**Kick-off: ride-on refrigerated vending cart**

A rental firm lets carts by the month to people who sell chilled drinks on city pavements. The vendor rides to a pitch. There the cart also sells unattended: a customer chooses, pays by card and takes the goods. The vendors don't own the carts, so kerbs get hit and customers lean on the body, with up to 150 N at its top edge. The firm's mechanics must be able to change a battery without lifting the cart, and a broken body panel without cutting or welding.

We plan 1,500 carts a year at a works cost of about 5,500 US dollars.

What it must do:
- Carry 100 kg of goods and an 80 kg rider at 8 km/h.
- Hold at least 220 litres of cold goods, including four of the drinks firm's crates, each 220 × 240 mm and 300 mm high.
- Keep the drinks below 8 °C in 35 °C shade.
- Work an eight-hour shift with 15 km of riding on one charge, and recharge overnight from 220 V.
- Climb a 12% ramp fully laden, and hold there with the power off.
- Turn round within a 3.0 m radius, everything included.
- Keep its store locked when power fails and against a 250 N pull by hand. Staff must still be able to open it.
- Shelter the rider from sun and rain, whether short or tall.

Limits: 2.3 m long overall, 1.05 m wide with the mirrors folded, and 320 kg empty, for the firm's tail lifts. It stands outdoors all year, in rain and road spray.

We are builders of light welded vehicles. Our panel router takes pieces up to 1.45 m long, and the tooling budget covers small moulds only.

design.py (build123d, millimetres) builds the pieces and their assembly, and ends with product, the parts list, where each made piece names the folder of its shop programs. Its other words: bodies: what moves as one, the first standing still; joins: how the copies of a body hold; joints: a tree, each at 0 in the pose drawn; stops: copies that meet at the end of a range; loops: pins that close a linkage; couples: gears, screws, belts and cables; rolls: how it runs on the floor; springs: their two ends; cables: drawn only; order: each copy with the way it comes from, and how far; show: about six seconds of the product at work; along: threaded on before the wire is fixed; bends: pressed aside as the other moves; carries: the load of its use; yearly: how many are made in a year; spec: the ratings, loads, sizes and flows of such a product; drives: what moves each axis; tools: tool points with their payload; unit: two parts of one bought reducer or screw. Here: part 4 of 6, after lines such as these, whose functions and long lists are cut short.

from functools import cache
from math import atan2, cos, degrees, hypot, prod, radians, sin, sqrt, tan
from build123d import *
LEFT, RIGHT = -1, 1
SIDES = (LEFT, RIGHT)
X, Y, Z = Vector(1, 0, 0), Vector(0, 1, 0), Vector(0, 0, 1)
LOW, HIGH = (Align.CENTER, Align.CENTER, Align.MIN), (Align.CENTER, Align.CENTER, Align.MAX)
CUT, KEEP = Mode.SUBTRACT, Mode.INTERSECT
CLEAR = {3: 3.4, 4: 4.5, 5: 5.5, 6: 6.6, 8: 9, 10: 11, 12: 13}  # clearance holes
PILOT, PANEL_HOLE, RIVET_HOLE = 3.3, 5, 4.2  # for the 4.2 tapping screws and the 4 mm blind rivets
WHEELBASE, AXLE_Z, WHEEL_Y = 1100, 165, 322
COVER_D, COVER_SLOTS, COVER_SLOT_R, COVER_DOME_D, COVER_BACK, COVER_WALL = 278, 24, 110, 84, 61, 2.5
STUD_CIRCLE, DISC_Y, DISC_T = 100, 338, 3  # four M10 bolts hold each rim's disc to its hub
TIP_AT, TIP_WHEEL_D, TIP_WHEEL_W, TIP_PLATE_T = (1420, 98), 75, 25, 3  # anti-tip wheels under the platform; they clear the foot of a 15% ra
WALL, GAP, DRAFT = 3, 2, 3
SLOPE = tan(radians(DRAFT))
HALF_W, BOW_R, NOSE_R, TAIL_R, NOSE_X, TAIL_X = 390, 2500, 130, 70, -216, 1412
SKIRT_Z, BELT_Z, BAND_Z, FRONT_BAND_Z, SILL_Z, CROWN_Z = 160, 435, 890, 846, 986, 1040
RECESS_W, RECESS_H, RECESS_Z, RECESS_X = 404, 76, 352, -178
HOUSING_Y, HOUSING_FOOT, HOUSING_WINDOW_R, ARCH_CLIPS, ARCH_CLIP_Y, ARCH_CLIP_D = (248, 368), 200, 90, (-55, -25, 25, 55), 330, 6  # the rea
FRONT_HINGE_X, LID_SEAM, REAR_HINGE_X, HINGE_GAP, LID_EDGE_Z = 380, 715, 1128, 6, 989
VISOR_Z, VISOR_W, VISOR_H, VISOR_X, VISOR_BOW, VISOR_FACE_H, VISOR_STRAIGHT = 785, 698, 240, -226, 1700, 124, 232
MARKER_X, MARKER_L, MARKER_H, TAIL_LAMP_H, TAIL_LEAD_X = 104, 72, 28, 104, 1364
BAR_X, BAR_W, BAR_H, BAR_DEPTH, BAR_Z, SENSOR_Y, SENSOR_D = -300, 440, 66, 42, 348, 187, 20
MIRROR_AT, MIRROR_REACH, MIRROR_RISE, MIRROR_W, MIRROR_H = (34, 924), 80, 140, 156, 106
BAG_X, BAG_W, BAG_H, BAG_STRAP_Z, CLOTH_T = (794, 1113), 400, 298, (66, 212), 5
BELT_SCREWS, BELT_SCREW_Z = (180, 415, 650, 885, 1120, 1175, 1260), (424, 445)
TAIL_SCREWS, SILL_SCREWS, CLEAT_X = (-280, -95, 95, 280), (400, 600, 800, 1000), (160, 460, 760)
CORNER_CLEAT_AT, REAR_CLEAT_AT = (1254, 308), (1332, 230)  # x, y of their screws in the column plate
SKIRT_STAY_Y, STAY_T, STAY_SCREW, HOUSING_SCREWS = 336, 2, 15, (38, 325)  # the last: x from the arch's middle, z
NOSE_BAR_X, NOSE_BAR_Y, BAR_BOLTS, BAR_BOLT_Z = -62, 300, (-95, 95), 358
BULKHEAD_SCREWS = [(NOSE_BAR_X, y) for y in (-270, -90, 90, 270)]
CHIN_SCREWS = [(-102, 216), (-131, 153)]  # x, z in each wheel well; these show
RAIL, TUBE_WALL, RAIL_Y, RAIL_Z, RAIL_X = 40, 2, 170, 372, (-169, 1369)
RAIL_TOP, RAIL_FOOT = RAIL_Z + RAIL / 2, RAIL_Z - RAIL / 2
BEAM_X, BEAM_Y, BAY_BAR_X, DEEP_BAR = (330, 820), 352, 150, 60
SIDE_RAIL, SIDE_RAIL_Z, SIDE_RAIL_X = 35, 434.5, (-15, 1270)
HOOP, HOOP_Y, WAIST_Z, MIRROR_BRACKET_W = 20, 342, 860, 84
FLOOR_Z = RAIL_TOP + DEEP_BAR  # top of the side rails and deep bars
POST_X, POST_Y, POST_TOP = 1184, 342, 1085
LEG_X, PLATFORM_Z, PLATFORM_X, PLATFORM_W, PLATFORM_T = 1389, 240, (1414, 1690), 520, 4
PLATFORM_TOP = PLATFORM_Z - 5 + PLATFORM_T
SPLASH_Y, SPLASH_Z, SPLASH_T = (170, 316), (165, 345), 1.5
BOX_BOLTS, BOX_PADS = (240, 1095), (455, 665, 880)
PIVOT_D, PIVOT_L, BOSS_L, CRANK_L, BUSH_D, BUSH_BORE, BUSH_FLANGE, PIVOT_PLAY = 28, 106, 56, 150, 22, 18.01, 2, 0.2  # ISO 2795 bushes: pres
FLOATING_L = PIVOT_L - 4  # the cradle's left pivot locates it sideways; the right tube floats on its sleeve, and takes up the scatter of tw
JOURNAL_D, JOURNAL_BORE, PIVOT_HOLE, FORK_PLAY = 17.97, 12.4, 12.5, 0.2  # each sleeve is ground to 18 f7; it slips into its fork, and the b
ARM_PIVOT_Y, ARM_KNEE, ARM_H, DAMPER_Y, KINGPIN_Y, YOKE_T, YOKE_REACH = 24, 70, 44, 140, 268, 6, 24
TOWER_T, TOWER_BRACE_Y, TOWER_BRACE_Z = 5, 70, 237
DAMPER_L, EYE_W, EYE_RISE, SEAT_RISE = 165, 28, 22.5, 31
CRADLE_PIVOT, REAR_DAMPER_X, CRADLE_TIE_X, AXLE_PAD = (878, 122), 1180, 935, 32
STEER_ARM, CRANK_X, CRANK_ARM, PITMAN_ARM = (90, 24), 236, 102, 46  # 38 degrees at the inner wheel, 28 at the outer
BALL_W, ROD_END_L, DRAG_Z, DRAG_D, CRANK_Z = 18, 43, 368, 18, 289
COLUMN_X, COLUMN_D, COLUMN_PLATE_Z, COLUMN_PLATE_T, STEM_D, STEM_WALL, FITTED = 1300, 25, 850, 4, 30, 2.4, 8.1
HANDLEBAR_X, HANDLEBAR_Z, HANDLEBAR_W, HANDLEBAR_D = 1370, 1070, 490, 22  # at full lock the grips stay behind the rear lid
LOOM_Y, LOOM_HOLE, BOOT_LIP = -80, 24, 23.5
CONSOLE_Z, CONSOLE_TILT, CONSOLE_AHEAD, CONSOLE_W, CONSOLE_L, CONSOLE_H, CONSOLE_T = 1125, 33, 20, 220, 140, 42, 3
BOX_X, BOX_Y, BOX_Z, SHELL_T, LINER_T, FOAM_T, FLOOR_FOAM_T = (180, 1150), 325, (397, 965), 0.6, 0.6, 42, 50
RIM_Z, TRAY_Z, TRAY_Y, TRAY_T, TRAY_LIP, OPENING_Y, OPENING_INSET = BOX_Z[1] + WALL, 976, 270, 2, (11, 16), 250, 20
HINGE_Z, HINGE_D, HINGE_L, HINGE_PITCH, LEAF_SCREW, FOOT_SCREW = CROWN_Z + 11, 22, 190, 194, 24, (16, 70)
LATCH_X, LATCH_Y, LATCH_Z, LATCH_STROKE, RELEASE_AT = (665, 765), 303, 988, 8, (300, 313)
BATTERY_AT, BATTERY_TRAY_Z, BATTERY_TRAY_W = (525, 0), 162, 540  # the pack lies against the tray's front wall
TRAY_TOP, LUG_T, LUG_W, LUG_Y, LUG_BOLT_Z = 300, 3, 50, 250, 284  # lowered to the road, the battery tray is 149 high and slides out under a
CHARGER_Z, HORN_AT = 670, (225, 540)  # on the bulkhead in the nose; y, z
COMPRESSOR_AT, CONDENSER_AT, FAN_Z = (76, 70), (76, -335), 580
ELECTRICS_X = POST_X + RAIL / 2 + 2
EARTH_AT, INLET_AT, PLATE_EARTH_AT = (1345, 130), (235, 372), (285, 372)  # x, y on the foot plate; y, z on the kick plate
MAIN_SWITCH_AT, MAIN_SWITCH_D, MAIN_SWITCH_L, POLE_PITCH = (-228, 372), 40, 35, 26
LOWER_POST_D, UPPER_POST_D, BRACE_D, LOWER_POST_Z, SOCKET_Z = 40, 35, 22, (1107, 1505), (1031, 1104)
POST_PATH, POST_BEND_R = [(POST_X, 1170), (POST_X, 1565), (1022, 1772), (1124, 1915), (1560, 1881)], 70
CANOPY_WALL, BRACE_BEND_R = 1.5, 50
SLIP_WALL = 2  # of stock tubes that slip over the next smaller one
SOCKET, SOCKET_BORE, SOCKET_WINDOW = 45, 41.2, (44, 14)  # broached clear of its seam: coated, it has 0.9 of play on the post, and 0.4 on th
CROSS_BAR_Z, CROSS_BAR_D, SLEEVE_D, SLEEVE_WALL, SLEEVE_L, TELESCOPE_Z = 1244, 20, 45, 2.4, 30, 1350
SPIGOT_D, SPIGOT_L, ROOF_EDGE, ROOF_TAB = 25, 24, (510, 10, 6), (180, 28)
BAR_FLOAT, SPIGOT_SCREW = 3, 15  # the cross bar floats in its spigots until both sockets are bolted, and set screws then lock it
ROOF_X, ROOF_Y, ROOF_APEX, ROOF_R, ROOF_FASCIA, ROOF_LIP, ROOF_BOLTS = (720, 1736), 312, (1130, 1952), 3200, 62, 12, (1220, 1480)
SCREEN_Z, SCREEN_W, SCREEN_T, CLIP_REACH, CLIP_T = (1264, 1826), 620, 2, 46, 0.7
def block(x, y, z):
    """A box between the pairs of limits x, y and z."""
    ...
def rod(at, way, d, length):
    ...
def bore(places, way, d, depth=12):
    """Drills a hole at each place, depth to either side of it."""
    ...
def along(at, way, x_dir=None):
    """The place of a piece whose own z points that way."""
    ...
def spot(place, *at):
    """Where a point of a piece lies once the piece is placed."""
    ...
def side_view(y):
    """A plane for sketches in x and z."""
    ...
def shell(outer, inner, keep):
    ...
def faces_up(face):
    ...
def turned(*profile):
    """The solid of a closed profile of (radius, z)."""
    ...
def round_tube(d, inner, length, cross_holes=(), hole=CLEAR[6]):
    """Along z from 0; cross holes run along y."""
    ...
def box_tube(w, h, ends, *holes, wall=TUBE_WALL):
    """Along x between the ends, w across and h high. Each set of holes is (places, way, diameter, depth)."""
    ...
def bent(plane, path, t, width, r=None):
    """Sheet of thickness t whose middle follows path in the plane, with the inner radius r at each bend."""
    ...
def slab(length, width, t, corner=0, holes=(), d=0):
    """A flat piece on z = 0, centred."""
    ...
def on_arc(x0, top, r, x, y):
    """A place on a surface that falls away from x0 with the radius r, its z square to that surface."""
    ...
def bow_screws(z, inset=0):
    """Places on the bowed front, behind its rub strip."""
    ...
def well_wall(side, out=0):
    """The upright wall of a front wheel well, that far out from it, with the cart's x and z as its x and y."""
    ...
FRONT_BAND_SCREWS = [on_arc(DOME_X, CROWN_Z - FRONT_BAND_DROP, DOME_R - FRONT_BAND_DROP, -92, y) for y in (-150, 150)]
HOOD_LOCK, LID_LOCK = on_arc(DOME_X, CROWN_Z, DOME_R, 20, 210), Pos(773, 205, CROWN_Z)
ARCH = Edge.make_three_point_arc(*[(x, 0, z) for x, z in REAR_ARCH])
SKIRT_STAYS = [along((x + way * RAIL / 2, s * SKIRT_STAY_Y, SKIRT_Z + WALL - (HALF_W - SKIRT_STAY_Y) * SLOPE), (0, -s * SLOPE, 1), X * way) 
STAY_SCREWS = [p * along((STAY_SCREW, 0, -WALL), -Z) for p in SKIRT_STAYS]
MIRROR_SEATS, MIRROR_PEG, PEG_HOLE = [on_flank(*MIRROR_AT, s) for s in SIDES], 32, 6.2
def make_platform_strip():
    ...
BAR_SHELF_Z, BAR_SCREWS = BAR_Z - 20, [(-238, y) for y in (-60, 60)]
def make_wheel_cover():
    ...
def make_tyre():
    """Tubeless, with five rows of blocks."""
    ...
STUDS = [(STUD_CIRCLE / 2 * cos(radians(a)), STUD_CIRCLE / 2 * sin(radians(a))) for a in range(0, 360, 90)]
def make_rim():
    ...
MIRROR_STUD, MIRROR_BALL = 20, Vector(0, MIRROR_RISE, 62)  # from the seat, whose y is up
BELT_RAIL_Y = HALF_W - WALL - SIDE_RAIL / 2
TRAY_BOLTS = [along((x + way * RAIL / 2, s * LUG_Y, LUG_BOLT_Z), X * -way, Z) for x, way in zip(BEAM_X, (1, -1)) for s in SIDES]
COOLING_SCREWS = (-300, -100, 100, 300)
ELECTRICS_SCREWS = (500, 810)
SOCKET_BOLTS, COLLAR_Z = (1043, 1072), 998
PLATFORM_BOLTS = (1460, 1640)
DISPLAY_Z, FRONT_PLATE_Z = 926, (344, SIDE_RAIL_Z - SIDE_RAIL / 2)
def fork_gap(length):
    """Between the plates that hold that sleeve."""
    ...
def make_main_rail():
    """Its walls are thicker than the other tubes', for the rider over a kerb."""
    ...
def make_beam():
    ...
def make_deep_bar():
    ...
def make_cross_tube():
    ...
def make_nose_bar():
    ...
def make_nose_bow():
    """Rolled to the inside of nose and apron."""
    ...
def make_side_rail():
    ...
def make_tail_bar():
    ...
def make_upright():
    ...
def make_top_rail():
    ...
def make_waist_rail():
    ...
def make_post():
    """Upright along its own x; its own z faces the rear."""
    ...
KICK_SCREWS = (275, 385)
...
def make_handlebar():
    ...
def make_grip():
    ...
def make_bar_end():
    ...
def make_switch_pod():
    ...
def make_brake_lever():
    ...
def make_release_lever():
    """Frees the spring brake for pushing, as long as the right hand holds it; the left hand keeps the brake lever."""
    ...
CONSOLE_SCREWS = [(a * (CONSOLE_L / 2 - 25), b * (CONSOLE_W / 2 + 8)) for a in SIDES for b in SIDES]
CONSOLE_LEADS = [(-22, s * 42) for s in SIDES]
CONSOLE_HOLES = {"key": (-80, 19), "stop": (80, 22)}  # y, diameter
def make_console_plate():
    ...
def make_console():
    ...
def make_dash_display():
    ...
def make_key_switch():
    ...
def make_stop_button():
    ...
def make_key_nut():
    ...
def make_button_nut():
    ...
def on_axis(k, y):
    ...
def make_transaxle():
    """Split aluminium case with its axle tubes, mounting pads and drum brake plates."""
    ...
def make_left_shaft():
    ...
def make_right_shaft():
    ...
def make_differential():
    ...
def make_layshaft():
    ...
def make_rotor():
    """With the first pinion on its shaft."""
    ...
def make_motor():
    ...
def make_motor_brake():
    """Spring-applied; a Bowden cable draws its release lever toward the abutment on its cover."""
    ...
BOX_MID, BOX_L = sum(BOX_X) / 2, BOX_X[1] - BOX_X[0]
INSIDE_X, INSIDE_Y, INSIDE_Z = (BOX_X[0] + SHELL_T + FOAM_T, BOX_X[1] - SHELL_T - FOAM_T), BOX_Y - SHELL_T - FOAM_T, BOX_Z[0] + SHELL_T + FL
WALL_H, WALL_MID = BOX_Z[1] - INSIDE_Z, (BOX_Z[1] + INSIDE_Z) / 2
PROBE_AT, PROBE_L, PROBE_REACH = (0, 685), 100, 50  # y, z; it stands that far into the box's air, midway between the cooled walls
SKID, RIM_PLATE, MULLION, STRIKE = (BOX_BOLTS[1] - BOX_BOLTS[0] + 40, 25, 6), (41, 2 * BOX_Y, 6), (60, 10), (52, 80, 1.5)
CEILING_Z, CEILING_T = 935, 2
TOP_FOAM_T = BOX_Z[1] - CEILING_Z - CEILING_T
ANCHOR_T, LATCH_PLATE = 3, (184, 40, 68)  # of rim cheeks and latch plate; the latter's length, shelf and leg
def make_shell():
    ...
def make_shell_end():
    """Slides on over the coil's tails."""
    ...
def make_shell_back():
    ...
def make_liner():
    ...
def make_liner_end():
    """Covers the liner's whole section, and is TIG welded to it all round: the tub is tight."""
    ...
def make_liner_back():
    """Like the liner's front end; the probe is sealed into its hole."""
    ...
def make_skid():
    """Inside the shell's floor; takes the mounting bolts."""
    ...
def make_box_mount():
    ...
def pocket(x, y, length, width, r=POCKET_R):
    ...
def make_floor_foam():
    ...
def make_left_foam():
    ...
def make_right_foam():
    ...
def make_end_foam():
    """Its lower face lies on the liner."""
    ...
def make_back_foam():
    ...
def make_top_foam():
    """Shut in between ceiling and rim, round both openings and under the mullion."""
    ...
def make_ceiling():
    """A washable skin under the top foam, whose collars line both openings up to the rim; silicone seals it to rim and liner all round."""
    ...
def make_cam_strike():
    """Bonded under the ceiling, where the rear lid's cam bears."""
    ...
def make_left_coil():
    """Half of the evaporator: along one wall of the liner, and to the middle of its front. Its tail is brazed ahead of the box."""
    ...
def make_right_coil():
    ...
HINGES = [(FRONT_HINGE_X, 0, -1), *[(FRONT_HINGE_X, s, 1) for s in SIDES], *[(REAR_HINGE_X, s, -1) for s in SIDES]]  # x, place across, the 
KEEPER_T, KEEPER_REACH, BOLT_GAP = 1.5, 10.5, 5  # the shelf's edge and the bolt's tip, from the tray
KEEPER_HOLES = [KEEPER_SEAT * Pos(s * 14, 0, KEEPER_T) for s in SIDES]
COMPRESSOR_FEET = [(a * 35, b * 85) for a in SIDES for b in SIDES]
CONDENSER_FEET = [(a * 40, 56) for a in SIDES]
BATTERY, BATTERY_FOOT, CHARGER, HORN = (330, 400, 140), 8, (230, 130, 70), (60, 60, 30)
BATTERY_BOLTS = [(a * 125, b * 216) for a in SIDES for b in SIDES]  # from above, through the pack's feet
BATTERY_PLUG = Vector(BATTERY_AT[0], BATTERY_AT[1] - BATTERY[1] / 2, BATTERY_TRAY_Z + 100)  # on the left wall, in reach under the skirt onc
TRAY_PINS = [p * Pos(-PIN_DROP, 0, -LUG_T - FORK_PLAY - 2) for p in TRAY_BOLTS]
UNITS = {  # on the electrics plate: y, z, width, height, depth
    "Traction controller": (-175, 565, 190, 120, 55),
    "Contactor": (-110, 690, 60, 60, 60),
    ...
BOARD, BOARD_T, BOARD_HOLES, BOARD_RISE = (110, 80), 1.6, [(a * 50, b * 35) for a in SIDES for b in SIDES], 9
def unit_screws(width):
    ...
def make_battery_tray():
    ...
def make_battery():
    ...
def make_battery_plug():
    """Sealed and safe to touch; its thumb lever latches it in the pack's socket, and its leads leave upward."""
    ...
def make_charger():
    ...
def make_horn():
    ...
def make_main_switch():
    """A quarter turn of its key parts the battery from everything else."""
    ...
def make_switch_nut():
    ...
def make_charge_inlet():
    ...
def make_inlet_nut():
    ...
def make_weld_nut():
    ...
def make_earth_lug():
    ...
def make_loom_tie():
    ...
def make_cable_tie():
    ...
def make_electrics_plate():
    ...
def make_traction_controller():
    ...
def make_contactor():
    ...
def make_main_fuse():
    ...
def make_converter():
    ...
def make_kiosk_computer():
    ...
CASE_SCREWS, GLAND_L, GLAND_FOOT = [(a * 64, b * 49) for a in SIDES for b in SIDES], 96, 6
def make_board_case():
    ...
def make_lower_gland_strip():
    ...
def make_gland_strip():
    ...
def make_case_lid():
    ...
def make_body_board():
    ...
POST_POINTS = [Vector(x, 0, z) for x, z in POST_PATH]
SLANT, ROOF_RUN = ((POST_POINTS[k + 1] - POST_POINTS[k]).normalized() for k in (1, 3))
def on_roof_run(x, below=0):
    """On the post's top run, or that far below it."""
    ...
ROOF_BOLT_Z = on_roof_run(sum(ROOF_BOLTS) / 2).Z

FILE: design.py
@cache
def make_lower_post():
    return round_tube(LOWER_POST_D, LOWER_POST_D - 2 * SLIP_WALL, LOWER_POST_Z[1] - LOWER_POST_Z[0], [TELESCOPE_Z - LOWER_POST_Z[0]])


def slip_tube(ends, bolts):
    """Square tube that slips over a frame post."""
    with BuildPart() as tube:
        add(box_tube(SOCKET, SOCKET, ends, ([(z, 0, 0) for z in bolts], Y, CLEAR[6], SOCKET), wall=SLIP_WALL))
        with BuildSketch(Plane.YZ.offset(ends[0])):
            Rectangle(SOCKET_BORE, SOCKET_BORE)
        extrude(amount=ends[1] - ends[0], mode=CUT)
    return tube.part


@cache
def socket_window():
    return pocket(sum(SOCKET_Z) / 2 - 4, 0, *SOCKET_WINDOW, 3.5)


@cache
def make_socket():
    """The window in its front shows how far the post is in."""
    with BuildPart() as socket:
        add(slip_tube(SOCKET_Z, SOCKET_BOLTS))
        extrude(socket_window(), amount=SOCKET, dir=-Z, mode=CUT)
    return socket.part


@cache
def make_socket_cap():
    return slab(SOCKET, SOCKET, LOWER_POST_Z[0] - SOCKET_Z[1], 3.5, [(0, 0)], 10)


@cache
def make_post_collar():
    return slip_tube((COLLAR_Z - 16, COLLAR_Z + 16), [COLLAR_Z])


@cache
def make_post_sleeve():
    return round_tube(SLEEVE_D, SLEEVE_D - 2 * SLEEVE_WALL, SLEEVE_L)


@cache
def make_cross_bar():
    return round_tube(CROSS_BAR_D, CROSS_BAR_D - 4, 2 * (POST_Y - BAR_FLOAT) - SLEEVE_D)


@cache
def make_spigot():
    """Notched to the post's sleeve, whose wall lies at the origin; the cross bar slips into it."""
    with BuildPart() as spigot:
        add(round_tube(SPIGOT_D, SPIGOT_D - 2 * SLIP_WALL, SPIGOT_L + 5).moved(Pos(0, 0, -5)))
        bore([(0, 0, -SLEEVE_D / 2)], Y, SLEEVE_D, SPIGOT_D)
        bore([(SPIGOT_D / 2, 0, SPIGOT_SCREW)], X, 5, 5)
    return spigot.part


def tube_plug(d):
    r = d / 2 - CANOPY_WALL + 0.04
    return turned((0, -14), (r, -14), (r, 0), (d / 2, 0), (d / 2 - 1, 4), (0, 5))


@cache
def make_post_plug():
    return tube_plug(UPPER_POST_D)


@cache
def make_brace_plug():
    return tube_plug(BRACE_D)


@cache
def make_roof_spacer():
    return round_tube(14, 6.4, POST_Y - UPPER_POST_D / 2 - ROOF_Y)

def roof_arch(drop, camber):
    """All under the roof's arch, that far below its apex; camber is the radius across it."""
    top = ROOF_APEX[1] - drop
    with BuildPart() as arch:
        with BuildSketch(Plane.YZ.offset(ROOF_APEX[0])) as section:
            with BuildLine():
                edge = top - (camber - sqrt(camber**2 - 380**2) if camber else 0)
                ThreePointArc((-380, edge), (0, top), (380, edge)) if camber else Line((-380, top), (380, top))
                Polyline((380, edge), (380, 1800), (-380, 1800), (-380, edge))
            make_face()
        axis = Axis((ROOF_APEX[0], 0, ROOF_APEX[1] - ROOF_R), Y)
        revolve(section.sketch.face().rotate(axis, -10), axis, 22)
    return arch.part


def roof_plan(grow):
    with BuildSketch(Plane.XY.offset(1780)) as outline:
        with Locations((sum(ROOF_X) / 2, 0)):
            RectangleRounded(ROOF_X[1] - ROOF_X[0] + 2 * grow, 2 * (ROOF_Y + grow), 55 + grow)
    return outline.sketch


@cache
def roof_form(inset=0):
    """A cambered cap on a lip that follows its arch."""
    with BuildPart() as form:
        extrude(roof_plan((ROOF_BOLT_Z - 1780) * SLOPE - inset), amount=200, taper=DRAFT)
        add(roof_arch(inset, 2400 - inset), mode=KEEP)
        fillet(form.faces().filter_by(faces_up).sort_by(Axis.Z)[-1].edges(), 12 - inset)
        add(roof_arch(ROOF_FASCIA + inset, 0))
        fillet(form.faces().filter_by(faces_up).filter_by(lambda f: f.inner_wires())[0].inner_wires()[0].edges(), 3 + inset)
    return form.part


@cache
def make_roof():
    with BuildPart() as roof:
        add(shell(roof_form(), roof_form(WALL), Solid.extrude(roof_plan(ROOF_LIP).face(), Z * 200)))
        bore([on_roof_run(x) + Y * (s * ROOF_Y) for x in ROOF_BOLTS for s in SIDES], Y, CLEAR[6], 6)
    return roof.part


@cache
def make_roof_edge():
    """A strip with a finger tab under the roof's front and rear lip."""
    (length, height, t), (tab, drop) = ROOF_EDGE, ROOF_TAB
    half = [(length / 2, 0), (length / 2, -height), (tab / 2, -height), (tab / 2 - 14, -drop)]
    with BuildPart() as edge:
        with BuildSketch(Plane.YZ) as outline:
            Polygon(*half[::-1], *[(-y, z) for y, z in half], align=None)
            fillet([v for v in outline.vertices() if v.Y < -1], 6)
        extrude(amount=t / 2, both=True)
    return edge.part


CLIPS = [(Vector(POST_X, 0, z), Z, LOWER_POST_D) for z in (1296, 1462)] + [(POST_POINTS[1] + SLANT * u, SLANT, UPPER_POST_D) for u in (38, 195)]  # place, way, tube


@cache
def make_screen():
    top = POST_POINTS[1] + SLANT * ((SCREEN_Z[1] - POST_POINTS[1].Z) / SLANT.Z)
    with BuildPart() as screen:
        add(bent(side_view(0), [(POST_X, SCREEN_Z[0]), POST_PATH[1], (top.X, top.Z)], SCREEN_T, SCREEN_W, POST_BEND_R - 1))
        fillet([e for e in screen.edges() if abs(e.length - SCREEN_T) < 0.01 and not 1400 < e.center().Z < 1700], 45)
        for at, way, _ in CLIPS:
            bore([at + Y * (s * (POST_Y - CLIP_REACH)) for s in SIDES], way.cross(Y), CLEAR[6])
    return screen.part


def clip(d):
    """A band round the post with a tab toward -y, on which the screen lies."""
    with BuildPart() as band:
        add([rod((0, 0, -7), Z, d + 2 * CLIP_T, 14), block((SCREEN_T / 2, SCREEN_T / 2 + 2 * CLIP_T), (-CLIP_REACH - 8, 0), (-7, 7))])
        Hole(d / 2)
        bore([(0, -CLIP_REACH, 0)], X, CLEAR[5])
    return band.part


@cache
def make_lower_clip():
    return clip(LOWER_POST_D)


@cache
def make_upper_clip():
    return clip(UPPER_POST_D)


# ---------------------------------------------------------------- Standard parts

HEX = {4: (7, 2.8, 5), 5: (8, 3.5, 6.2), 6: (10, 4, 7), 8: (13, 5.3, 9.2), 10: (16, 6.4, 11.4), 12: (18, 7.5, 14.4), 16: (24, 10, 19.6)}  # across flats, head, lock nut
BUTTON = {3: (5.6, 2.4), 4: (7.6, 2.2), 5: (9.5, 2.75), 6: (10.5, 3.3), 4.2: (8, 3.5)}  # head across and high


@cache
def nut(d, flats=None, height=None):
    with BuildPart() as part:
        with BuildSketch():
            RegularPolygon((flats or HEX[d][0]) / 2, 6, major_radius=False)
            Circle(d / 2, mode=CUT)
        extrude(amount=height or HEX[d][2])
    return part.part


@cache
def bolt(d, length):
    with BuildPart() as part:
        with BuildSketch():
            RegularPolygon(HEX[d][0] / 2, 6, major_radius=False)
        extrude(amount=HEX[d][1])
        Cylinder(d / 2, length, align=HIGH)
    return part.part


@cache
def screw(d, length):
    """Button or pan head."""
    r, h = BUTTON[d][0] / 2, BUTTON[d][1]
    return turned((0, -length), (d / 2 - 0.5, -length), (d / 2, 0.5 - length), (d / 2, 0), (r, 0), (r, h * 0.35), (r * 0.55, h), (d / 4, h), (d / 4, h * 0.4), (0, h * 0.4))


def blind_rivet(head, grip):
    """4 mm, with a closed end, as set; head is the profile from the shank to the axis."""
    return turned((0, -grip - 4), (2, -grip - 4), (2.8, -grip - 2), (2.8, -grip), (2, -grip), *head)


@cache
def make_shell_rivet():
    return blind_rivet([(2, 0), (4, 0), (4, 0.4), (2, 1.3), (0, 1.3)], ANCHOR_T + SHELL_T)


@cache
def make_security_screw():
    """Its slot has ramps, so that a driver only tightens it."""
    with BuildPart() as part:
        add(turned((0, -8), (1.5, -8), (2, -7.5), (2, 0), (4, 0), (4, 1), (2.5, 2.6), (0, 2.6)))
        add(block((-5, 5), (-0.6, 0.6), (1.4, 3)), mode=CUT)
    return part.part


@cache
def make_set_screw():
    return turned((0, -5), (1.75, -5), (2.5, -4.25), (2.5, 0), (0, 0))


@cache
def make_belt_screw():
    return turned((0, -9.5), (1.6, -9.5), (2.1, -9), (2.1, 0), (5.5, 0), (5.5, 0.8), (3, 2.6), (1, 2.6), (1, 1), (0, 1))


# ---------------------------------------------------------------- Where the copies lie; of each pair the left comes first


def across(x, z):
    """For a tube that lies across the cart."""
    return along((x, 0, z), Z, Y)


def standing(x, y):
    """For a tube that stands upright."""
    return along((x, y, 0), X, Z)


def nuts_for(bolts, grip):
    return [place * Location((0, 0, -grip), (180, 0, 0)) for place in bolts]


def ends_of(place, length):
    """Both ends of a tube that is centred on the place, each facing out."""
    return [place * Pos(0, 0, length / 2), place * Location((0, 0, -length / 2), (180, 0, 0))]


WHEELS = [along((x, s * WHEEL_Y, AXLE_Z), Y * s, X) for x in (0, WHEELBASE) for s in SIDES]
STUBS = [along((0, s * STUB_Y, AXLE_Z), Y * s, X) for s in SIDES]
ARM_PIVOTS = [along((0, s * ARM_PIVOT_Y, TIE_Z), X, Y) for s in SIDES]
CRADLE_PIVOTS = [along((CRADLE_PIVOT[0], s * RAIL_Y, CRADLE_PIVOT[1]), Y * s, X) for s in SIDES]
KINGPINS = [Pos(0, s * KINGPIN_Y, AXLE_Z) for s in SIDES]
CRANK = Pos(CRANK_X, 0, CRANK_Z)
PIVOTS = [*[(p, PIVOT_L, TOWER_T) for p in ARM_PIVOTS], *[(p, PIVOT_L, 4) for p in CRADLE_PIVOTS], *[(p, BOSS_L, YOKE_T) for p in KINGPINS], (CRANK, CRANK_L, 5)]  # place, tube, plates
BUSH_SEATS = [end for p, length, _ in PIVOTS for end in ends_of(p, FLOATING_L if p is CRADLE_PIVOTS[1] else length)]
PIVOT_ENDS = [ends_of(p, fork_gap(length) + 2 * t) for p, length, t in PIVOTS]
PIVOT_BOLTS, PIVOT_NUTS = zip(*PIVOT_ENDS[:6], PIVOT_ENDS[6][::-1])  # under the cold box the bolts go in from below
DAMPERS = [*[(0, s * DAMPER_Y, -X) for s in SIDES], *[(REAR_DAMPER_X, s * RAIL_Y, Y * s) for s in SIDES]]  # x, y, the way of its bolts
TOP_EYE, LOW_EYE = RAIL_FOOT - EYE_RISE, RAIL_FOOT - EYE_RISE - DAMPER_L
EYE_BOLTS = [(along(Vector(x, y, z) + way * grip / 2, way), grip) for z in (TOP_EYE, LOW_EYE) for x, y, way in DAMPERS for grip in [PIVOT_D + 8 if (x, z) == (0, LOW_EYE) else EYE_W + 6.4]]
ROD_ENDS = [along(a, Z, b - a) for ends in LINK_ENDS for a, b in (ends, ends[::-1])]
BALL_BOLTS = [(p * Pos(0, 0, BALL_W / 2 + over), BALL_W + t) for p, over, t in zip([*ROD_ENDS[:5], ROD_ENDS[5] * Rot(180, 0, 0)], (0, 6, 0, 6, 0, 6), (6, 6, 6, 6, 8, 6))]
DRAG_WAY = (DRAG_ENDS[1] - DRAG_ENDS[0]).normalized()
DRAG_TUBE = along((DRAG_ENDS[0] + DRAG_ENDS[1]) / 2, DRAG_WAY)
AXLE_BOLTS = [Pos(WHEELBASE + u * AXLE_PAD, s * RAIL_Y, CRADLE_PIVOT[1] + RAIL / 2 + 7) for s in SIDES for u in SIDES]
BEARING_BOLTS = [Pos(COLUMN_X, s * 37.5, COLUMN_PLATE_Z + 8) for s in SIDES]
COLUMN_BOLT = [along((COLUMN_X, -COLUMN_D / 2, COLUMN_BOLTS[0]), -Y)]
STEM_BOLTS = [along((COLUMN_X, -STEM_D / 2, z), -Y) for z in COLUMN_BOLTS[1:]]
BAR_ENDS = [along((HANDLEBAR_X, s * HANDLEBAR_W / 2, HANDLEBAR_Z), Y * s, X) for s in SIDES]
CONSOLE = Location((COLUMN_X, 0, CONSOLE_Z), (0, CONSOLE_TILT, 0)) * Pos(-CONSOLE_AHEAD, 0, 0)
DASH = CONSOLE * Pos(0, 0, CONSOLE_T + CONSOLE_H)
KEY_SWITCH, STOP_BUTTON = (DASH * Pos(0, y, 0) for y, _ in CONSOLE_HOLES.values())
CONSOLE_GRIP = CONSOLE_T + WALL + 0.06
CONSOLE_BOLTS = [CONSOLE * Pos(x, y, CONSOLE_GRIP) for x, y in CONSOLE_SCREWS]
EARTH_STUDS = [(along((*EARTH_AT, RAIL_TOP), -Z, X), 6), (along((LEG_X + RAIL / 2 + 1.5, *PLATE_EARTH_AT), X, Y), 1.5)]  # place, plate
EARTH_LUGS = [nuts_for([p], t)[0] for p, t in EARTH_STUDS]
TIP_WHEELS = [along((TIP_AT[0], s * RAIL_Y, TIP_AT[1]), Y * s, X * -s) for s in SIDES]
TIP_BOLTS = [p * Pos(0, 0, RAIL / 2 + TIP_PLATE_T) for p in TIP_WHEELS]
KEEPER_SCREWS = [Pos(x, 0, 0) * hole for x in LATCH_X for hole in KEEPER_HOLES]
CLEAT_SCREWS = [Pos(x, s * y, COLUMN_PLATE_Z + 2) for x, y in (CORNER_CLEAT_AT, REAR_CLEAT_AT) for s in SIDES]
BELT_PLACES = [along((x, s * HALF_W, z), Y * s) for z in BELT_SCREW_Z for s in SIDES for x in BELT_SCREWS]
ELECTRICS = {name: along((ELECTRICS_X, y, z), X, Y) for name, (y, z, *_) in UNITS.items()}
CASE, CASE_DEPTH = ELECTRICS["Board case"], UNITS["Board case"][4]
COMPRESSOR_BOLTS = [Pos(COMPRESSOR_AT[0] + x, COMPRESSOR_AT[1] + y, FLOOR_Z + 17) for x, y in COMPRESSOR_FEET]
HINGE_PLACES = [along((x, k * HINGE_PITCH, HINGE_Z), Z, X * way) for x, k, way in HINGES]
LOCKS = [HOOD_LOCK, LID_LOCK]
BAG = Pos(sum(BAG_X) / 2, 0, CROWN_Z + CLOTH_T)
FLANKS = [along((0, s * HALF_W, BELT_Z), Y * s, X) for s in SIDES]
TAIL_CORNERS = [Location(), Location((0, 0, 2 * BELT_Z), (180, 0, 0))]
MIRROR_HEADS = [along(spot(seat, *MIRROR_BALL), out, back) for seat, out, back in zip(MIRROR_SEATS, (-Y, X), (X, -Y))]
SENSORS = [along((BAR_X, s * SENSOR_Y, BAR_Z), -X, Y) for s in SIDES]
BAR_JOINT = [along((x, y, BAR_SHELF_Z + 3), Z) for x, y in BAR_SCREWS]
PLATFORM_SCREWS = [Pos(x, s * RAIL_Y, PLATFORM_TOP) for x in PLATFORM_BOLTS for s in SIDES]
POST_BOLTS = [along((POST_X, s * (POST_Y + SOCKET / 2), z), Y * s) for z in (COLLAR_Z, *SOCKET_BOLTS) for s in SIDES]
TELESCOPE_BOLTS = [along((POST_X, s * (POST_Y + LOWER_POST_D / 2), TELESCOPE_Z), Y * s) for s in SIDES]
ROOF_SCREWS = [along(on_roof_run(x) + Y * (s * (POST_Y + UPPER_POST_D / 2)), Y * s) for s in SIDES for x in ROOF_BOLTS]
ROOF_NUTS = [nuts_for([p], POST_Y + UPPER_POST_D / 2 - ROOF_Y + WALL + (p.position.Z + 5.8 - ROOF_BOLT_Z) * SLOPE)[0] for p in ROOF_SCREWS]
CLIP_PLACES = [along(at + Y * (s * POST_Y), way * s, Y.cross(way)) for at, way, _ in CLIPS for s in SIDES]
SCREEN_SCREWS = [p * along((-SCREEN_T / 2, -CLIP_REACH, 0), -X) for p in CLIP_PLACES]
INLET = along((LEG_X + RAIL / 2 + 1.5, *INLET_AT), X)
MAIN_SWITCH = along((LEG_X + RAIL / 2 + 1.5, *MAIN_SWITCH_AT), X, Y)
PROBE = along((INSIDE_X[1] - PROBE_REACH, *PROBE_AT), X)
CHARGER_SEAT, HORN_SEAT = along((BULKHEAD_X + 0.75, 0, CHARGER_Z), X, Y), along((BULKHEAD_X - 0.75, *HORN_AT), -X, Y)
BATTERY_SCREWS = [Pos(BATTERY_AT[0] + x, BATTERY_AT[1] + y, BATTERY_TRAY_Z + BATTERY_FOOT) for x, y in BATTERY_BOLTS]
SPIGOTS = [along((POST_X, s * (POST_Y - SLEEVE_D / 2), CROSS_BAR_Z), Y * -s, X) for s in SIDES]
CROSS_BAR_SHIFT = (SPIGOT_D - CROSS_BAR_D) / 2 - SLIP_WALL  # the set screws press the bar against the spigots' front
SWITCH_LEAD_Y, CHARGER_LEAD_Y = MAIN_SWITCH_AT[0] - POLE_PITCH / 2, -135
EYES = [along((EYE_BACK, s * EYE_Y, VISOR_Z), -X, Y) for s in SIDES]
ROOF_EDGES = [on_arc(ROOF_APEX[0], ROOF_APEX[1] - ROOF_FASCIA - WALL, ROOF_R - ROOF_FASCIA - WALL, x + way * (ROOF_LIP - 4), 0) for x, way in zip(ROOF_X, (-1, 1))]
SQUARE_PLUGS = [  # the tube, and its end
    *[(f"Bearer-{k}", along((x, s * RAIL_Y, PLATFORM_Z - 5 - RAIL / 2), X * way, Y)) for k, s in enumerate(SIDES, 1) for x, way in ((PLATFORM_X[1] - 20, 1), (LEG_X - RAIL / 2, -1))],
    *[(f"Beam-{k}", along((x, s * BEAM_Y, RAIL_FOOT - RAIL / 2), Y * s, X)) for k, x in enumerate(BEAM_X, 1) for s in SIDES],
    *[("Nose bar-1", along((NOSE_BAR_X, s * NOSE_BAR_Y, RAIL_TOP + RAIL / 2), Y * s, X)) for s in SIDES],
    ("Crank post-1", along((BEAM_X[0], 0, CRANK_POST_Z), -Z, X)),
    *[(f"Cradle arm-{k}", along((REAR_DAMPER_X + 25, s * RAIL_Y, CRADLE_PIVOT[1]), X, Y)) for k, s in enumerate(SIDES, 1)],
]
LOOM_TIES = [("Beam-1", Pos(BEAM_X[0], 109, RAIL_FOOT)), *[tie for y in (-114, 109) for tie in (("Beam-2", Pos(BEAM_X[1], y, RAIL_FOOT)), ("Deep bar-2", along((POST_X - 8, y, RAIL_TOP), -Z, X)))]]
COMPRESSOR_LEAD_Z, EYE_LEAD_Z, THERMOSTAT_LEAD_Z = 775, 698, 694
CABLE_TIES = [
    *[tie for y in (INLET_AT[0], SWITCH_LEAD_Y) for tie in (("Beam-2", Pos(BEAM_X[1], y, RAIL_FOOT)), ("Deep bar-2", along((POST_X - 8, y, RAIL_TOP), -Z, X)))],
    *[("Beam-1", Pos(BEAM_X[0], y, RAIL_FOOT)) for y in (INLET_AT[0], CHARGER_LEAD_Y)],
    *[(f"Upright-{k + 1 + s}", along((x, s * BEAM_Y, z), Y * s, X)) for s, z in ((LEFT, COMPRESSOR_LEAD_Z), (RIGHT, EYE_LEAD_Z), (RIGHT, VISOR_Z)) for k, x in enumerate(BEAM_X, 1)],
]
TEXT_STRIP = along((sum(BEAM_X) / 2, -BEAM_Y, DISPLAY_Z), -Y, X)

TAPPED = {  # the 4.2 tapping screws, by what they hold
    "skirt stays": STAY_SCREWS,
    **{f"{side} housing": [along((ARCH.arc_center.X + u * HOUSING_SCREWS[0], s * (HOUSING_Y[0] + WALL), HOUSING_SCREWS[1]), Y * s) for u in SIDES] for s, side in zip(SIDES, ("left", "right"))},
    "cleats": [Pos(x, s * (BEAM_Y + HOOP / 2), WAIST_Z + HOOP / 2 + 2) for s in SIDES for x in CLEAT_X],
    "text strip": [TEXT_STRIP * Pos(x - sum(BEAM_X) / 2, 0, 2) for x in BEAM_X],
    "bands": [Pos(x, s * HOOP_Y, SILL_Z + 13 * SLOPE) for s in SIDES for x in SILL_SCREWS],
    "front band": FRONT_BAND_SCREWS,
    "left chin": [well_wall(LEFT) * Pos(x, z, 0) for x, z in CHIN_SCREWS],
    "right chin": [well_wall(RIGHT) * along((x, z, 0), -Z) for x, z in CHIN_SCREWS],
    "rear panel": [along((TAIL_X + 0.12, y, BELT_SCREW_Z[1]), X) for y in TAIL_SCREWS],
    "kick plate": [along((LEG_X + RAIL / 2 + 1.5, s * RAIL_Y, z), X) for s in SIDES for z in KICK_SCREWS],
    "bow": [place for z in BELT_SCREW_Z for place in bow_screws(z, -0.05)],
    "bulkhead": [Pos(x, y, RAIL_TOP + RAIL + 1.5) for x, y in BULKHEAD_SCREWS],
    "eyes": [along((EYE_BACK, y, z), X) for y, z in EYE_SCREWS],
    "cooling tray": [Pos(BAY_BAR_X, y, FLOOR_Z + 2) for y in COOLING_SCREWS],
    "condenser": [Pos(CONDENSER_AT[0] + x, CONDENSER_AT[1] + y, FLOOR_Z + 4) for x, y in CONDENSER_FEET],
    "charger": [CHARGER_SEAT * Pos(x, 0, 2) for x, _ in unit_screws(CHARGER[0])],
    "horn": [HORN_SEAT * Pos(x, 0, 2) for x, _ in unit_screws(HORN[0])],
    "electrics plate": [along((ELECTRICS_X, s * POST_Y, z), X) for s in SIDES for z in ELECTRICS_SCREWS],
    "units": [ELECTRICS[name] * Pos(x, 0, 2) for name in UNITS for x, _ in unit_screws(UNITS[name][2])],
}

if __name__ == "__main__":
    assembly = Compound(children=[
        *[Pos(0, s * RAIL_Y, RAIL_Z) * make_main_rail() for s in SIDES],  # Main rail
        *[across(x, RAIL_FOOT - RAIL / 2) * make_beam() for x in BEAM_X],  # Beam
        *[across(x, RAIL_TOP + DEEP_BAR / 2) * make_deep_bar() for x in (BAY_BAR_X, POST_X)],  # Deep bar
        *[across(x, z) * make_cross_tube() for x, z in ((0, RAIL_Z), (CRADLE_TIE_X, CRADLE_PIVOT[1]))],  # Cross tube
        across(NOSE_BAR_X, RAIL_TOP + RAIL / 2) * make_nose_bar(),  # Nose bar-1
        across(TAIL_X - WALL - SIDE_RAIL / 2, SIDE_RAIL_Z) * make_tail_bar(),  # Tail bar-1
        *[along((0, s * BELT_RAIL_Y, SIDE_RAIL_Z), Z * -s, X) * make_side_rail() for s in SIDES],  # Side rail
        *[along((x, s * HOOP_Y, 0), -X, Z) * make_upright() for s in SIDES for x in BEAM_X],  # Upright
        *[Pos(0, s * HOOP_Y, SILL_Z - WALL - HOOP / 2) * make_top_rail() for s in SIDES],  # Top rail
        *[Pos(0, s * (BEAM_Y + HOOP / 2), WAIST_Z) * make_waist_rail() for s in SIDES],  # Waist rail
        *[standing(POST_X, s * POST_Y) * make_post() for s in SIDES],  # Post
        *[standing(LEG_X, s * RAIL_Y) * make_leg() for s in SIDES],  # Leg
        *[Pos(0, s * RAIL_Y, PLATFORM_Z - 5 - RAIL / 2) * make_bearer() for s in SIDES],  # Bearer
        along((RECESS_X + WALL, 0, sum(FRONT_PLATE_Z) / 2), X, Y) * make_front_plate(),  # Front plate-1
        Location() * make_nose_bow(),  # Nose bow-1
        *[along((x, 0, 0), X, Y) * make_tower() for x in (-fork_gap(PIVOT_L) / 2 - TOWER_T, fork_gap(PIVOT_L) / 2)],  # Tower
        Location() * make_tower_brace(),  # Tower brace-1
        *[along(spot(p, 0, 0, -LUG_T / 2), -X, Z) * make_tray_lug() for p in TRAY_BOLTS],  # Tray lug
        *[along((BEAM_X[0] - RAIL / 2 - SPLASH_T / 2, 0, 0), X * -s, Z) * make_splash_plate() for s in SIDES],  # Splash plate
        *[p * make_skirt_stay() for p in SKIRT_STAYS],  # Skirt stay
        *[along((ARCH.arc_center.X, 0, 0), Z, X * s) * make_housing_stay() for s in SIDES],  # Housing stay
        *[along((0, 0, BAY_FLOOR_TOP - BAY_FLOOR_T / 2), Z * s, X) * make_bay_floor() for s in SIDES],  # Bay floor
        *[along((MIRROR_AT[0], 0, 0), Z, X * -s) * make_mirror_bracket() for s in SIDES],  # Mirror bracket
        *[p * Pos(0, 0, z) * make_tip_plate() for p in TIP_WHEELS for z in (RAIL / 2, -RAIL / 2 - TIP_PLATE_T)],  # Tip plate
        *[p * make_tip_wheel() for p in TIP_WHEELS],  # Tip wheel
        *[p * make_tip_wheel_tube() for p in TIP_WHEELS],  # Tip wheel tube
        *[p * bolt(8, 60) for p in TIP_BOLTS],  # Tip bolt
        *[well_wall(s, -WALL - 1.02) * Pos(0, 0, -1) * make_chin_stay() for s in SIDES],  # Chin stay
        *[along((x, y, RAIL_FOOT), -Z, way) * make_clevis() for x, y, way in DAMPERS],  # Clevis
        *[along((x, y, LOW_EYE - EYE_RISE), Z, way) * make_clevis() for x, y, way in DAMPERS[2:]],  # Clevis
        *[Pos(0, s * RAIL_Y, 0) * make_hanger() for s in SIDES],  # Hanger
        along((BEAM_X[0] - RAIL / 2, 0, CRANK_Z), -X, Z) * make_crank_fork(),  # Crank fork-1
        standing(BEAM_X[0], 0) * make_crank_post(),  # Crank post-1
        Pos(COLUMN_X, 0, RAIL_TOP) * make_foot_plate(),  # Foot plate-1
        Pos(COLUMN_X, 0, RAIL_FOOT) * make_lock_stop(),  # Lock stop-1
        Location() * make_column_plate(),  # Column plate-1
        Location() * make_platform(),  # Platform-1
        *[along((sum(PLATFORM_X) / 2 - 3, s * (PLATFORM_W + PLATFORM_T) / 2, PLATFORM_Z - 20), Y * s, X) * make_platform_strip() for s in SIDES],  # Platform strip
        Pos(sum(PLATFORM_X) / 2, 0, PLATFORM_TOP) * make_mat(),  # Mat-1
        *[p * screw(6, 55) for p in PLATFORM_SCREWS],  # Platform screw
        along((LEG_X + RAIL / 2, 0, (BELT_Z + PLATFORM_Z) / 2), X, Y) * make_kick_plate(),  # Kick plate-1
        *[Pos(x, s * RAIL_Y, z) * make_small_sleeve() for xs, z in ((BOX_BOLTS, RAIL_FOOT), (PLATFORM_BOLTS, PLATFORM_Z - 5 - RAIL)) for s in SIDES for x in xs],  # Small sleeve
        *[p * Pos(0, 0, -RAIL - 7) * make_large_sleeve() for p in AXLE_BOLTS],  # Large sleeve
        *[p * make_square_plug() for _, p in SQUARE_PLUGS],  # Square plug
        *[p * make_loom_tie() for _, p in LOOM_TIES],  # Loom tie
        *[p * make_cable_tie() for _, p in CABLE_TIES],  # Cable tie
        *[along((MARKER_X, s * (BELT_RAIL_Y - SIDE_RAIL / 2), BELT_SCREW_Z[1]), Y * -s) * lead_bush(PANEL_HOLE, 3.6, SIDE_RAIL) for s in SIDES],  # Lead bush
        *[p * lead_bush(LOOM_HOLE, 20, 5) for p in [Pos(COLUMN_X, LOOM_Y, COLUMN_PLATE_Z), *[CONSOLE * Pos(*at, CONSOLE_T) for at in CONSOLE_LEADS], *[Pos(BOWDEN_AT[0], s * BOWDEN_AT[1], BAY_FLOOR_TOP) for s in SIDES]]],  # Loom bush

        *[p * make_pivot_tube() for p in [*ARM_PIVOTS, CRADLE_PIVOTS[0]]],  # Pivot tube
        CRADLE_PIVOTS[1] * make_floating_tube(),  # Floating tube-1
        *[p * make_pivot_sleeve() for p in ARM_PIVOTS + CRADLE_PIVOTS],  # Pivot sleeve
        *[p * make_kingpin_boss() for p in KINGPINS],  # Kingpin boss
        *[p * make_kingpin() for p in KINGPINS],  # Kingpin
        CRANK * make_crank_tube(),  # Crank tube-1
        CRANK * make_crank_sleeve(),  # Crank sleeve-1
        *[p * make_bush() for p in BUSH_SEATS],  # Bush
        *[p * bolt(12, 140) for p in PIVOT_BOLTS[:4]],  # Pivot bolt
        *[p * bolt(12, 90) for p in PIVOT_BOLTS[4:6]],  # Kingpin bolt
        PIVOT_BOLTS[6] * bolt(12, 180),  # Crank bolt-1
        *[p * nut(12) for p in PIVOT_NUTS],  # Nut M12
        along((COLUMN_X, 0, PITMAN_Z), -Z) * nut(12),  # Nut M12
        *[along((x + 2 * -s, s * ARM_PIVOT_Y, TIE_Z), X * s, Y * s) * make_cheek() for s in SIDES for x in (-PIVOT_D / 2 - 2, PIVOT_D / 2 + 2)],  # Cheek
        *[along((0, s * ARM_PIVOT_Y, TIE_Z), X * s, Y * s) * make_arm_web() for s in SIDES],  # Arm web
        KINGPINS[0] * make_left_yoke(),  # Left yoke-1
        KINGPINS[1] * make_right_yoke(),  # Right yoke-1
        *[p * make_stub_axle() for p in STUBS],  # Stub axle
        *[p * Pos(0, 0, 6) * make_hub() for p in STUBS],  # Hub
        *[p * Pos(0, 0, 18) * make_hub_spacer() for p in STUBS],  # Hub spacer
        *[p * Pos(0, 0, z) * make_bearing_inner() for p in STUBS for z in (6, HUB_L - 6)],  # Bearing inner
        *[p * Pos(0, 0, z) * make_bearing_outer() for p in STUBS for z in (6, HUB_L - 6)],  # Bearing outer

        *[p * Pos(0, 0, HUB_L + 6) * round_tube(26.8, 16.5, 3) for p in STUBS],  # Axle washer
        *[p * Pos(0, 0, HUB_L + 9) * nut(16) for p in STUBS],  # Axle nut
        *[p * make_rim() for p in WHEELS],  # Rim
        *[p * make_tyre() for p in WHEELS],  # Tyre
        *[p * Pos(x, y, DISC_Y + DISC_T - WHEEL_Y) * bolt(10, 16) for p in WHEELS for x, y in STUDS],  # Wheel bolt
        *[p * Pos(0, 0, COVER_BACK) * make_wheel_cover() for p in WHEELS],  # Wheel cover
        *[along((x, y, TOP_EYE), -Z, way) * make_front_damper() for x, y, way in DAMPERS[:2]],  # Front damper
        *[along((x, y, TOP_EYE), -Z, way) * make_rear_damper() for x, y, way in DAMPERS[2:]],  # Rear damper
        *[along((x, y, LOW_EYE), Z, way) * make_damper_rod() for x, y, way in DAMPERS[:2]],  # Front damper rod
        *[along((x, y, LOW_EYE), Z, way) * make_damper_rod() for x, y, way in DAMPERS[2:]],  # Rear damper rod
        *[Pos(x, y, LOW_EYE + SEAT_RISE) * make_front_spring() for x, y, _ in DAMPERS[:2]],  # Front spring
        *[Pos(x, y, LOW_EYE + SEAT_RISE) * make_bump_stop() for x, y, _ in DAMPERS[:2]],  # Bump stop
        *[Pos(x, y, LOW_EYE + SEAT_RISE) * make_rear_spring() for x, y, _ in DAMPERS[2:]],  # Rear spring
        *[p * bolt(10, 50) for p, _ in EYE_BOLTS],  # Damper bolt
        *[p * bolt(10, 40) for p, _ in BALL_BOLTS],  # Ball bolt
        *[nuts_for([p], grip)[0] * nut(10) for p, grip in EYE_BOLTS + BALL_BOLTS],  # Nut M10
        *[Pos(0, s * RAIL_Y, CRADLE_PIVOT[1]) * make_cradle_arm() for s in SIDES],  # Cradle arm
        Location() * make_transaxle(),  # Transaxle-1
        along(on_axis(0, 0), -Y, X) * make_left_shaft(),  # Left shaft-1
        along(on_axis(0, 0), Y, X) * make_right_shaft(),  # Right shaft-1
        along(on_axis(0, 0), Y, X) * make_differential(),  # Differential-1
        along(on_axis(1, 0), Y, X) * make_layshaft(),  # Layshaft-1
        along(on_axis(2, 0), Y, X) * make_rotor(),  # Rotor-1
        along(on_axis(2, 0), Y, X) * make_motor(),  # Motor-1
        along(on_axis(2, 0), Y, X) * make_motor_brake(),  # Motor brake-1
        *[p * bolt(8, 60) for p in AXLE_BOLTS],  # Axle bolt
        *[p * bolt(8, 16) for p in TRAY_BOLTS],  # Tray bolt
        *[p * make_weld_nut() for p in nuts_for(TRAY_BOLTS, LUG_T + FORK_PLAY + 2) + nuts_for(BATTERY_SCREWS, BATTERY_FOOT + 2)],  # Weld nut
        *[p * bolt(8, 25) for p in BEARING_BOLTS],  # Bearing bolt
        *[p * nut(8) for p in nuts_for(AXLE_BOLTS, RAIL + 7) + nuts_for(BEARING_BOLTS, 8 + COLUMN_PLATE_T) + nuts_for(COLUMN_BOLT, COLUMN_D) + nuts_for(STEM_BOLTS, STEM_D) + nuts_for(MIRROR_SEATS, WALL + 3.3) + nuts_for(TIP_BOLTS, RAIL + 2 * TIP_PLATE_T)],  # Nut M8

        along((CRANK_X, 0, TIE_Z + BALL_W / 2), Z, -X) * make_tie_lever(),  # Tie lever-1
        along((CRANK_X, 0, DRAG_Z - BALL_W / 2 - 6), Z, -ACROSS_DRAG) * make_drag_lever(),  # Drag lever-1
        along((COLUMN_X, 0, PITMAN_Z), Z, ACROSS_DRAG) * make_pitman_arm(),  # Pitman arm-1
        *[p * make_rod_end() for p in ROD_ENDS],  # Rod end
        *[p * make_rod_ball() for p in ROD_ENDS],  # Rod ball
        *[along(a + (b - a).normalized() * ROD_SHORT, b - a) * make_tie_rod() for a, b in TIE_ENDS],  # Tie rod
        DRAG_TUBE * Pos(0, 0, -DRAG_L / 2) * make_drag_link(),  # Drag link-1
        *[p * along((ROD_SHORT, 0, 0), -X) * make_drag_stud() for p in ROD_ENDS[4:]],  # Drag stud
        *[p * nut(10, 16, 5) for p in [q * along((ROD_END_L, 0, 0), X) for q in ROD_ENDS] + ends_of(DRAG_TUBE, DRAG_L)[::-1]],  # Jam nut
        Pos(COLUMN_X, 0, ASSIST_Z) * make_assist_unit(),  # Assist unit-1
        Pos(COLUMN_X, 0, ASSIST_Z) * make_assist_shaft(),  # Assist shaft-1
        *[along((x, y, RAIL_TOP), -Z) * bolt(8, 16) for x, y in ASSIST_BOLTS],  # Assist bolt
        Pos(COLUMN_X, 0, COLUMN_Z[0]) * make_column(),  # Column-1
        along((COLUMN_X, 0, COLUMN_PLATE_Z), Z, Y) * make_flange_bearing(),  # Flange bearing-1
        Pos(COLUMN_X, 0, COLUMN_PLATE_Z) * make_flange_bearing_ring(),  # Flange bearing ring-1
        along((COLUMN_X + COLUMN_D / 2 + 5, 0, COLUMN_PLATE_Z + 20), X) * make_set_screw(),  # Set screw-1
        COLUMN_BOLT[0] * bolt(8, 40),  # Column bolt-1
        *[p * bolt(8, 45) for p in STEM_BOLTS],  # Stem bolt
        Pos(COLUMN_X, 0, STEM_Z[0]) * make_stem(),  # Stem-1
        *[along((COLUMN_X, s * STEM_D / 2, HANDLEBAR_Z), Y * s, X) * make_bar_plate() for s in SIDES],  # Bar plate
        along((HANDLEBAR_X, -HANDLEBAR_W / 2, HANDLEBAR_Z), Y) * make_handlebar(),  # Handlebar-1
        *[p * make_grip() for p in BAR_ENDS],  # Grip
        *[p * make_bar_end() for p in BAR_ENDS],  # Bar end
        *[p * Pos(0, 0, -154) * make_switch_pod() for p in BAR_ENDS],  # Switch pod
        BAR_ENDS[0] * Pos(0, 0, -180) * make_brake_lever(),  # Brake lever-1
        BAR_ENDS[1] * Pos(0, 0, -180) * make_release_lever(),  # Release lever-1
        CONSOLE * make_console_plate(),  # Console plate-1
        CONSOLE * Pos(0, 0, CONSOLE_T) * make_console(),  # Console-1
        *[p * screw(4, 12) for p in CONSOLE_BOLTS],  # Console screw
        *[p * nut(4) for p in nuts_for(CONSOLE_BOLTS, CONSOLE_GRIP) + nuts_for(KEEPER_SCREWS, KEEPER_T + TRAY_T + 0.25)],  # Nut M4
        DASH * make_dash_display(),  # Dash display-1
        KEY_SWITCH * make_key_switch(),  # Key switch-1
        nuts_for([KEY_SWITCH], WALL)[0] * make_key_nut(),  # Key nut-1
        STOP_BUTTON * make_stop_button(),  # Stop button-1
        nuts_for([STOP_BUTTON], WALL)[0] * make_button_nut(),  # Button nut-1

        Location() * make_battery_tray(),  # Battery tray-1
        *[p * make_tray_pin() for p in TRAY_PINS],  # Tray pin
        Pos(*BATTERY_AT, BATTERY_TRAY_Z) * make_battery(),  # Battery-1
        along(BATTERY_PLUG, -Y, X) * make_battery_plug(),  # Battery plug-1
        *[p * bolt(8, 16) for p in BATTERY_SCREWS],  # Battery bolt
        CHARGER_SEAT * make_charger(),  # Charger-1
        HORN_SEAT * make_horn(),  # Horn-1
        MAIN_SWITCH * make_main_switch(),  # Main switch-1
        nuts_for([MAIN_SWITCH], 1.5)[0] * make_switch_nut(),  # Switch nut-1
        INLET * make_charge_inlet(),  # Charge inlet-1
        nuts_for([INLET], 1.5)[0] * make_inlet_nut(),  # Inlet nut-1
        *[p * screw(6, 16) for p, _ in EARTH_STUDS],  # Earth screw
        *[p * make_earth_lug() for p in EARTH_LUGS],  # Earth lug
        along((ELECTRICS_X - 2, 0, sum(ELECTRICS_SCREWS) / 2), X, Y) * make_electrics_plate(),  # Electrics plate-1
        ELECTRICS["Traction controller"] * make_traction_controller(),  # Traction controller-1
        ELECTRICS["Contactor"] * make_contactor(),  # Contactor-1
        ELECTRICS["Main fuse"] * make_main_fuse(),  # Main fuse-1
        ELECTRICS["Converter"] * make_converter(),  # Converter-1
        ELECTRICS["Kiosk computer"] * make_kiosk_computer(),  # Kiosk computer-1
        CASE * make_board_case(),  # Board case-1
        CASE * Pos(0, 0, BOARD_RISE) * make_body_board(),  # Body board-1
        CASE * Pos(0, UNITS["Board case"][3] / 2 - 1.5, 0) * make_gland_strip(),  # Gland strip-1
        CASE * Pos(0, 1.5 - UNITS["Board case"][3] / 2, 0) * make_lower_gland_strip(),  # Lower gland strip-1
        CASE * Pos(0, 0, CASE_DEPTH) * make_case_lid(),  # Case lid-1
        *[CASE * Pos(x, y, z) * screw(3, 8) for holes, z in ((BOARD_HOLES, BOARD_RISE + BOARD_T), (CASE_SCREWS, CASE_DEPTH + 3)) for x, y in holes],  # Case screw

        Location() * make_shell(),  # Shell-1
        Pos(BOX_X[0], 0, 0) * make_shell_end(),  # Shell end-1
        along((BOX_X[1], 0, 0), Z, -X) * make_shell_back(),  # Shell back-1
        Location() * make_liner(),  # Liner-1
        Pos(INSIDE_X[0], 0, 0) * make_liner_end(),  # Liner end-1
        along((INSIDE_X[1], 0, 0), Z, -X) * make_liner_back(),  # Liner back-1
        *[Pos(sum(BOX_BOLTS) / 2, s * RAIL_Y, BOX_Z[0] + SHELL_T) * make_skid() for s in SIDES],  # Skid
        *[Pos(x, s * RAIL_Y, RAIL_TOP) * make_box_mount() for x in BOX_BOLTS + BOX_PADS for s in SIDES],  # Box mount
        *[along((x, s * RAIL_Y, RAIL_FOOT), -Z) * bolt(6, 55) for x in BOX_BOLTS for s in SIDES],  # Box bolt
        Pos(BOX_MID, 0, BOX_Z[0] + SHELL_T) * make_floor_foam(),  # Floor foam-1
        along((BOX_MID, -INSIDE_Y - FOAM_T, WALL_MID), Y, X) * make_left_foam(),  # Left foam-1
        along((BOX_MID, INSIDE_Y + FOAM_T, WALL_MID), -Y, X) * make_right_foam(),  # Right foam-1
        along((INSIDE_X[0], 0, WALL_MID), -X, Y) * make_end_foam(),  # End foam-1
        along((INSIDE_X[1], 0, WALL_MID), X, Y) * make_back_foam(),  # Back foam-1
        Pos(BOX_MID, 0, BOX_Z[1] - TOP_FOAM_T) * make_top_foam(),  # Top foam-1
        Location() * make_ceiling(),  # Ceiling-1
        Pos(LID_SEAM, LID_LOCK.position.Y - 10, CEILING_Z - STRIKE[2]) * make_cam_strike(),  # Cam strike-1
        Location() * make_left_coil(),  # Left coil-1
        Location() * make_right_coil(),  # Right coil-1
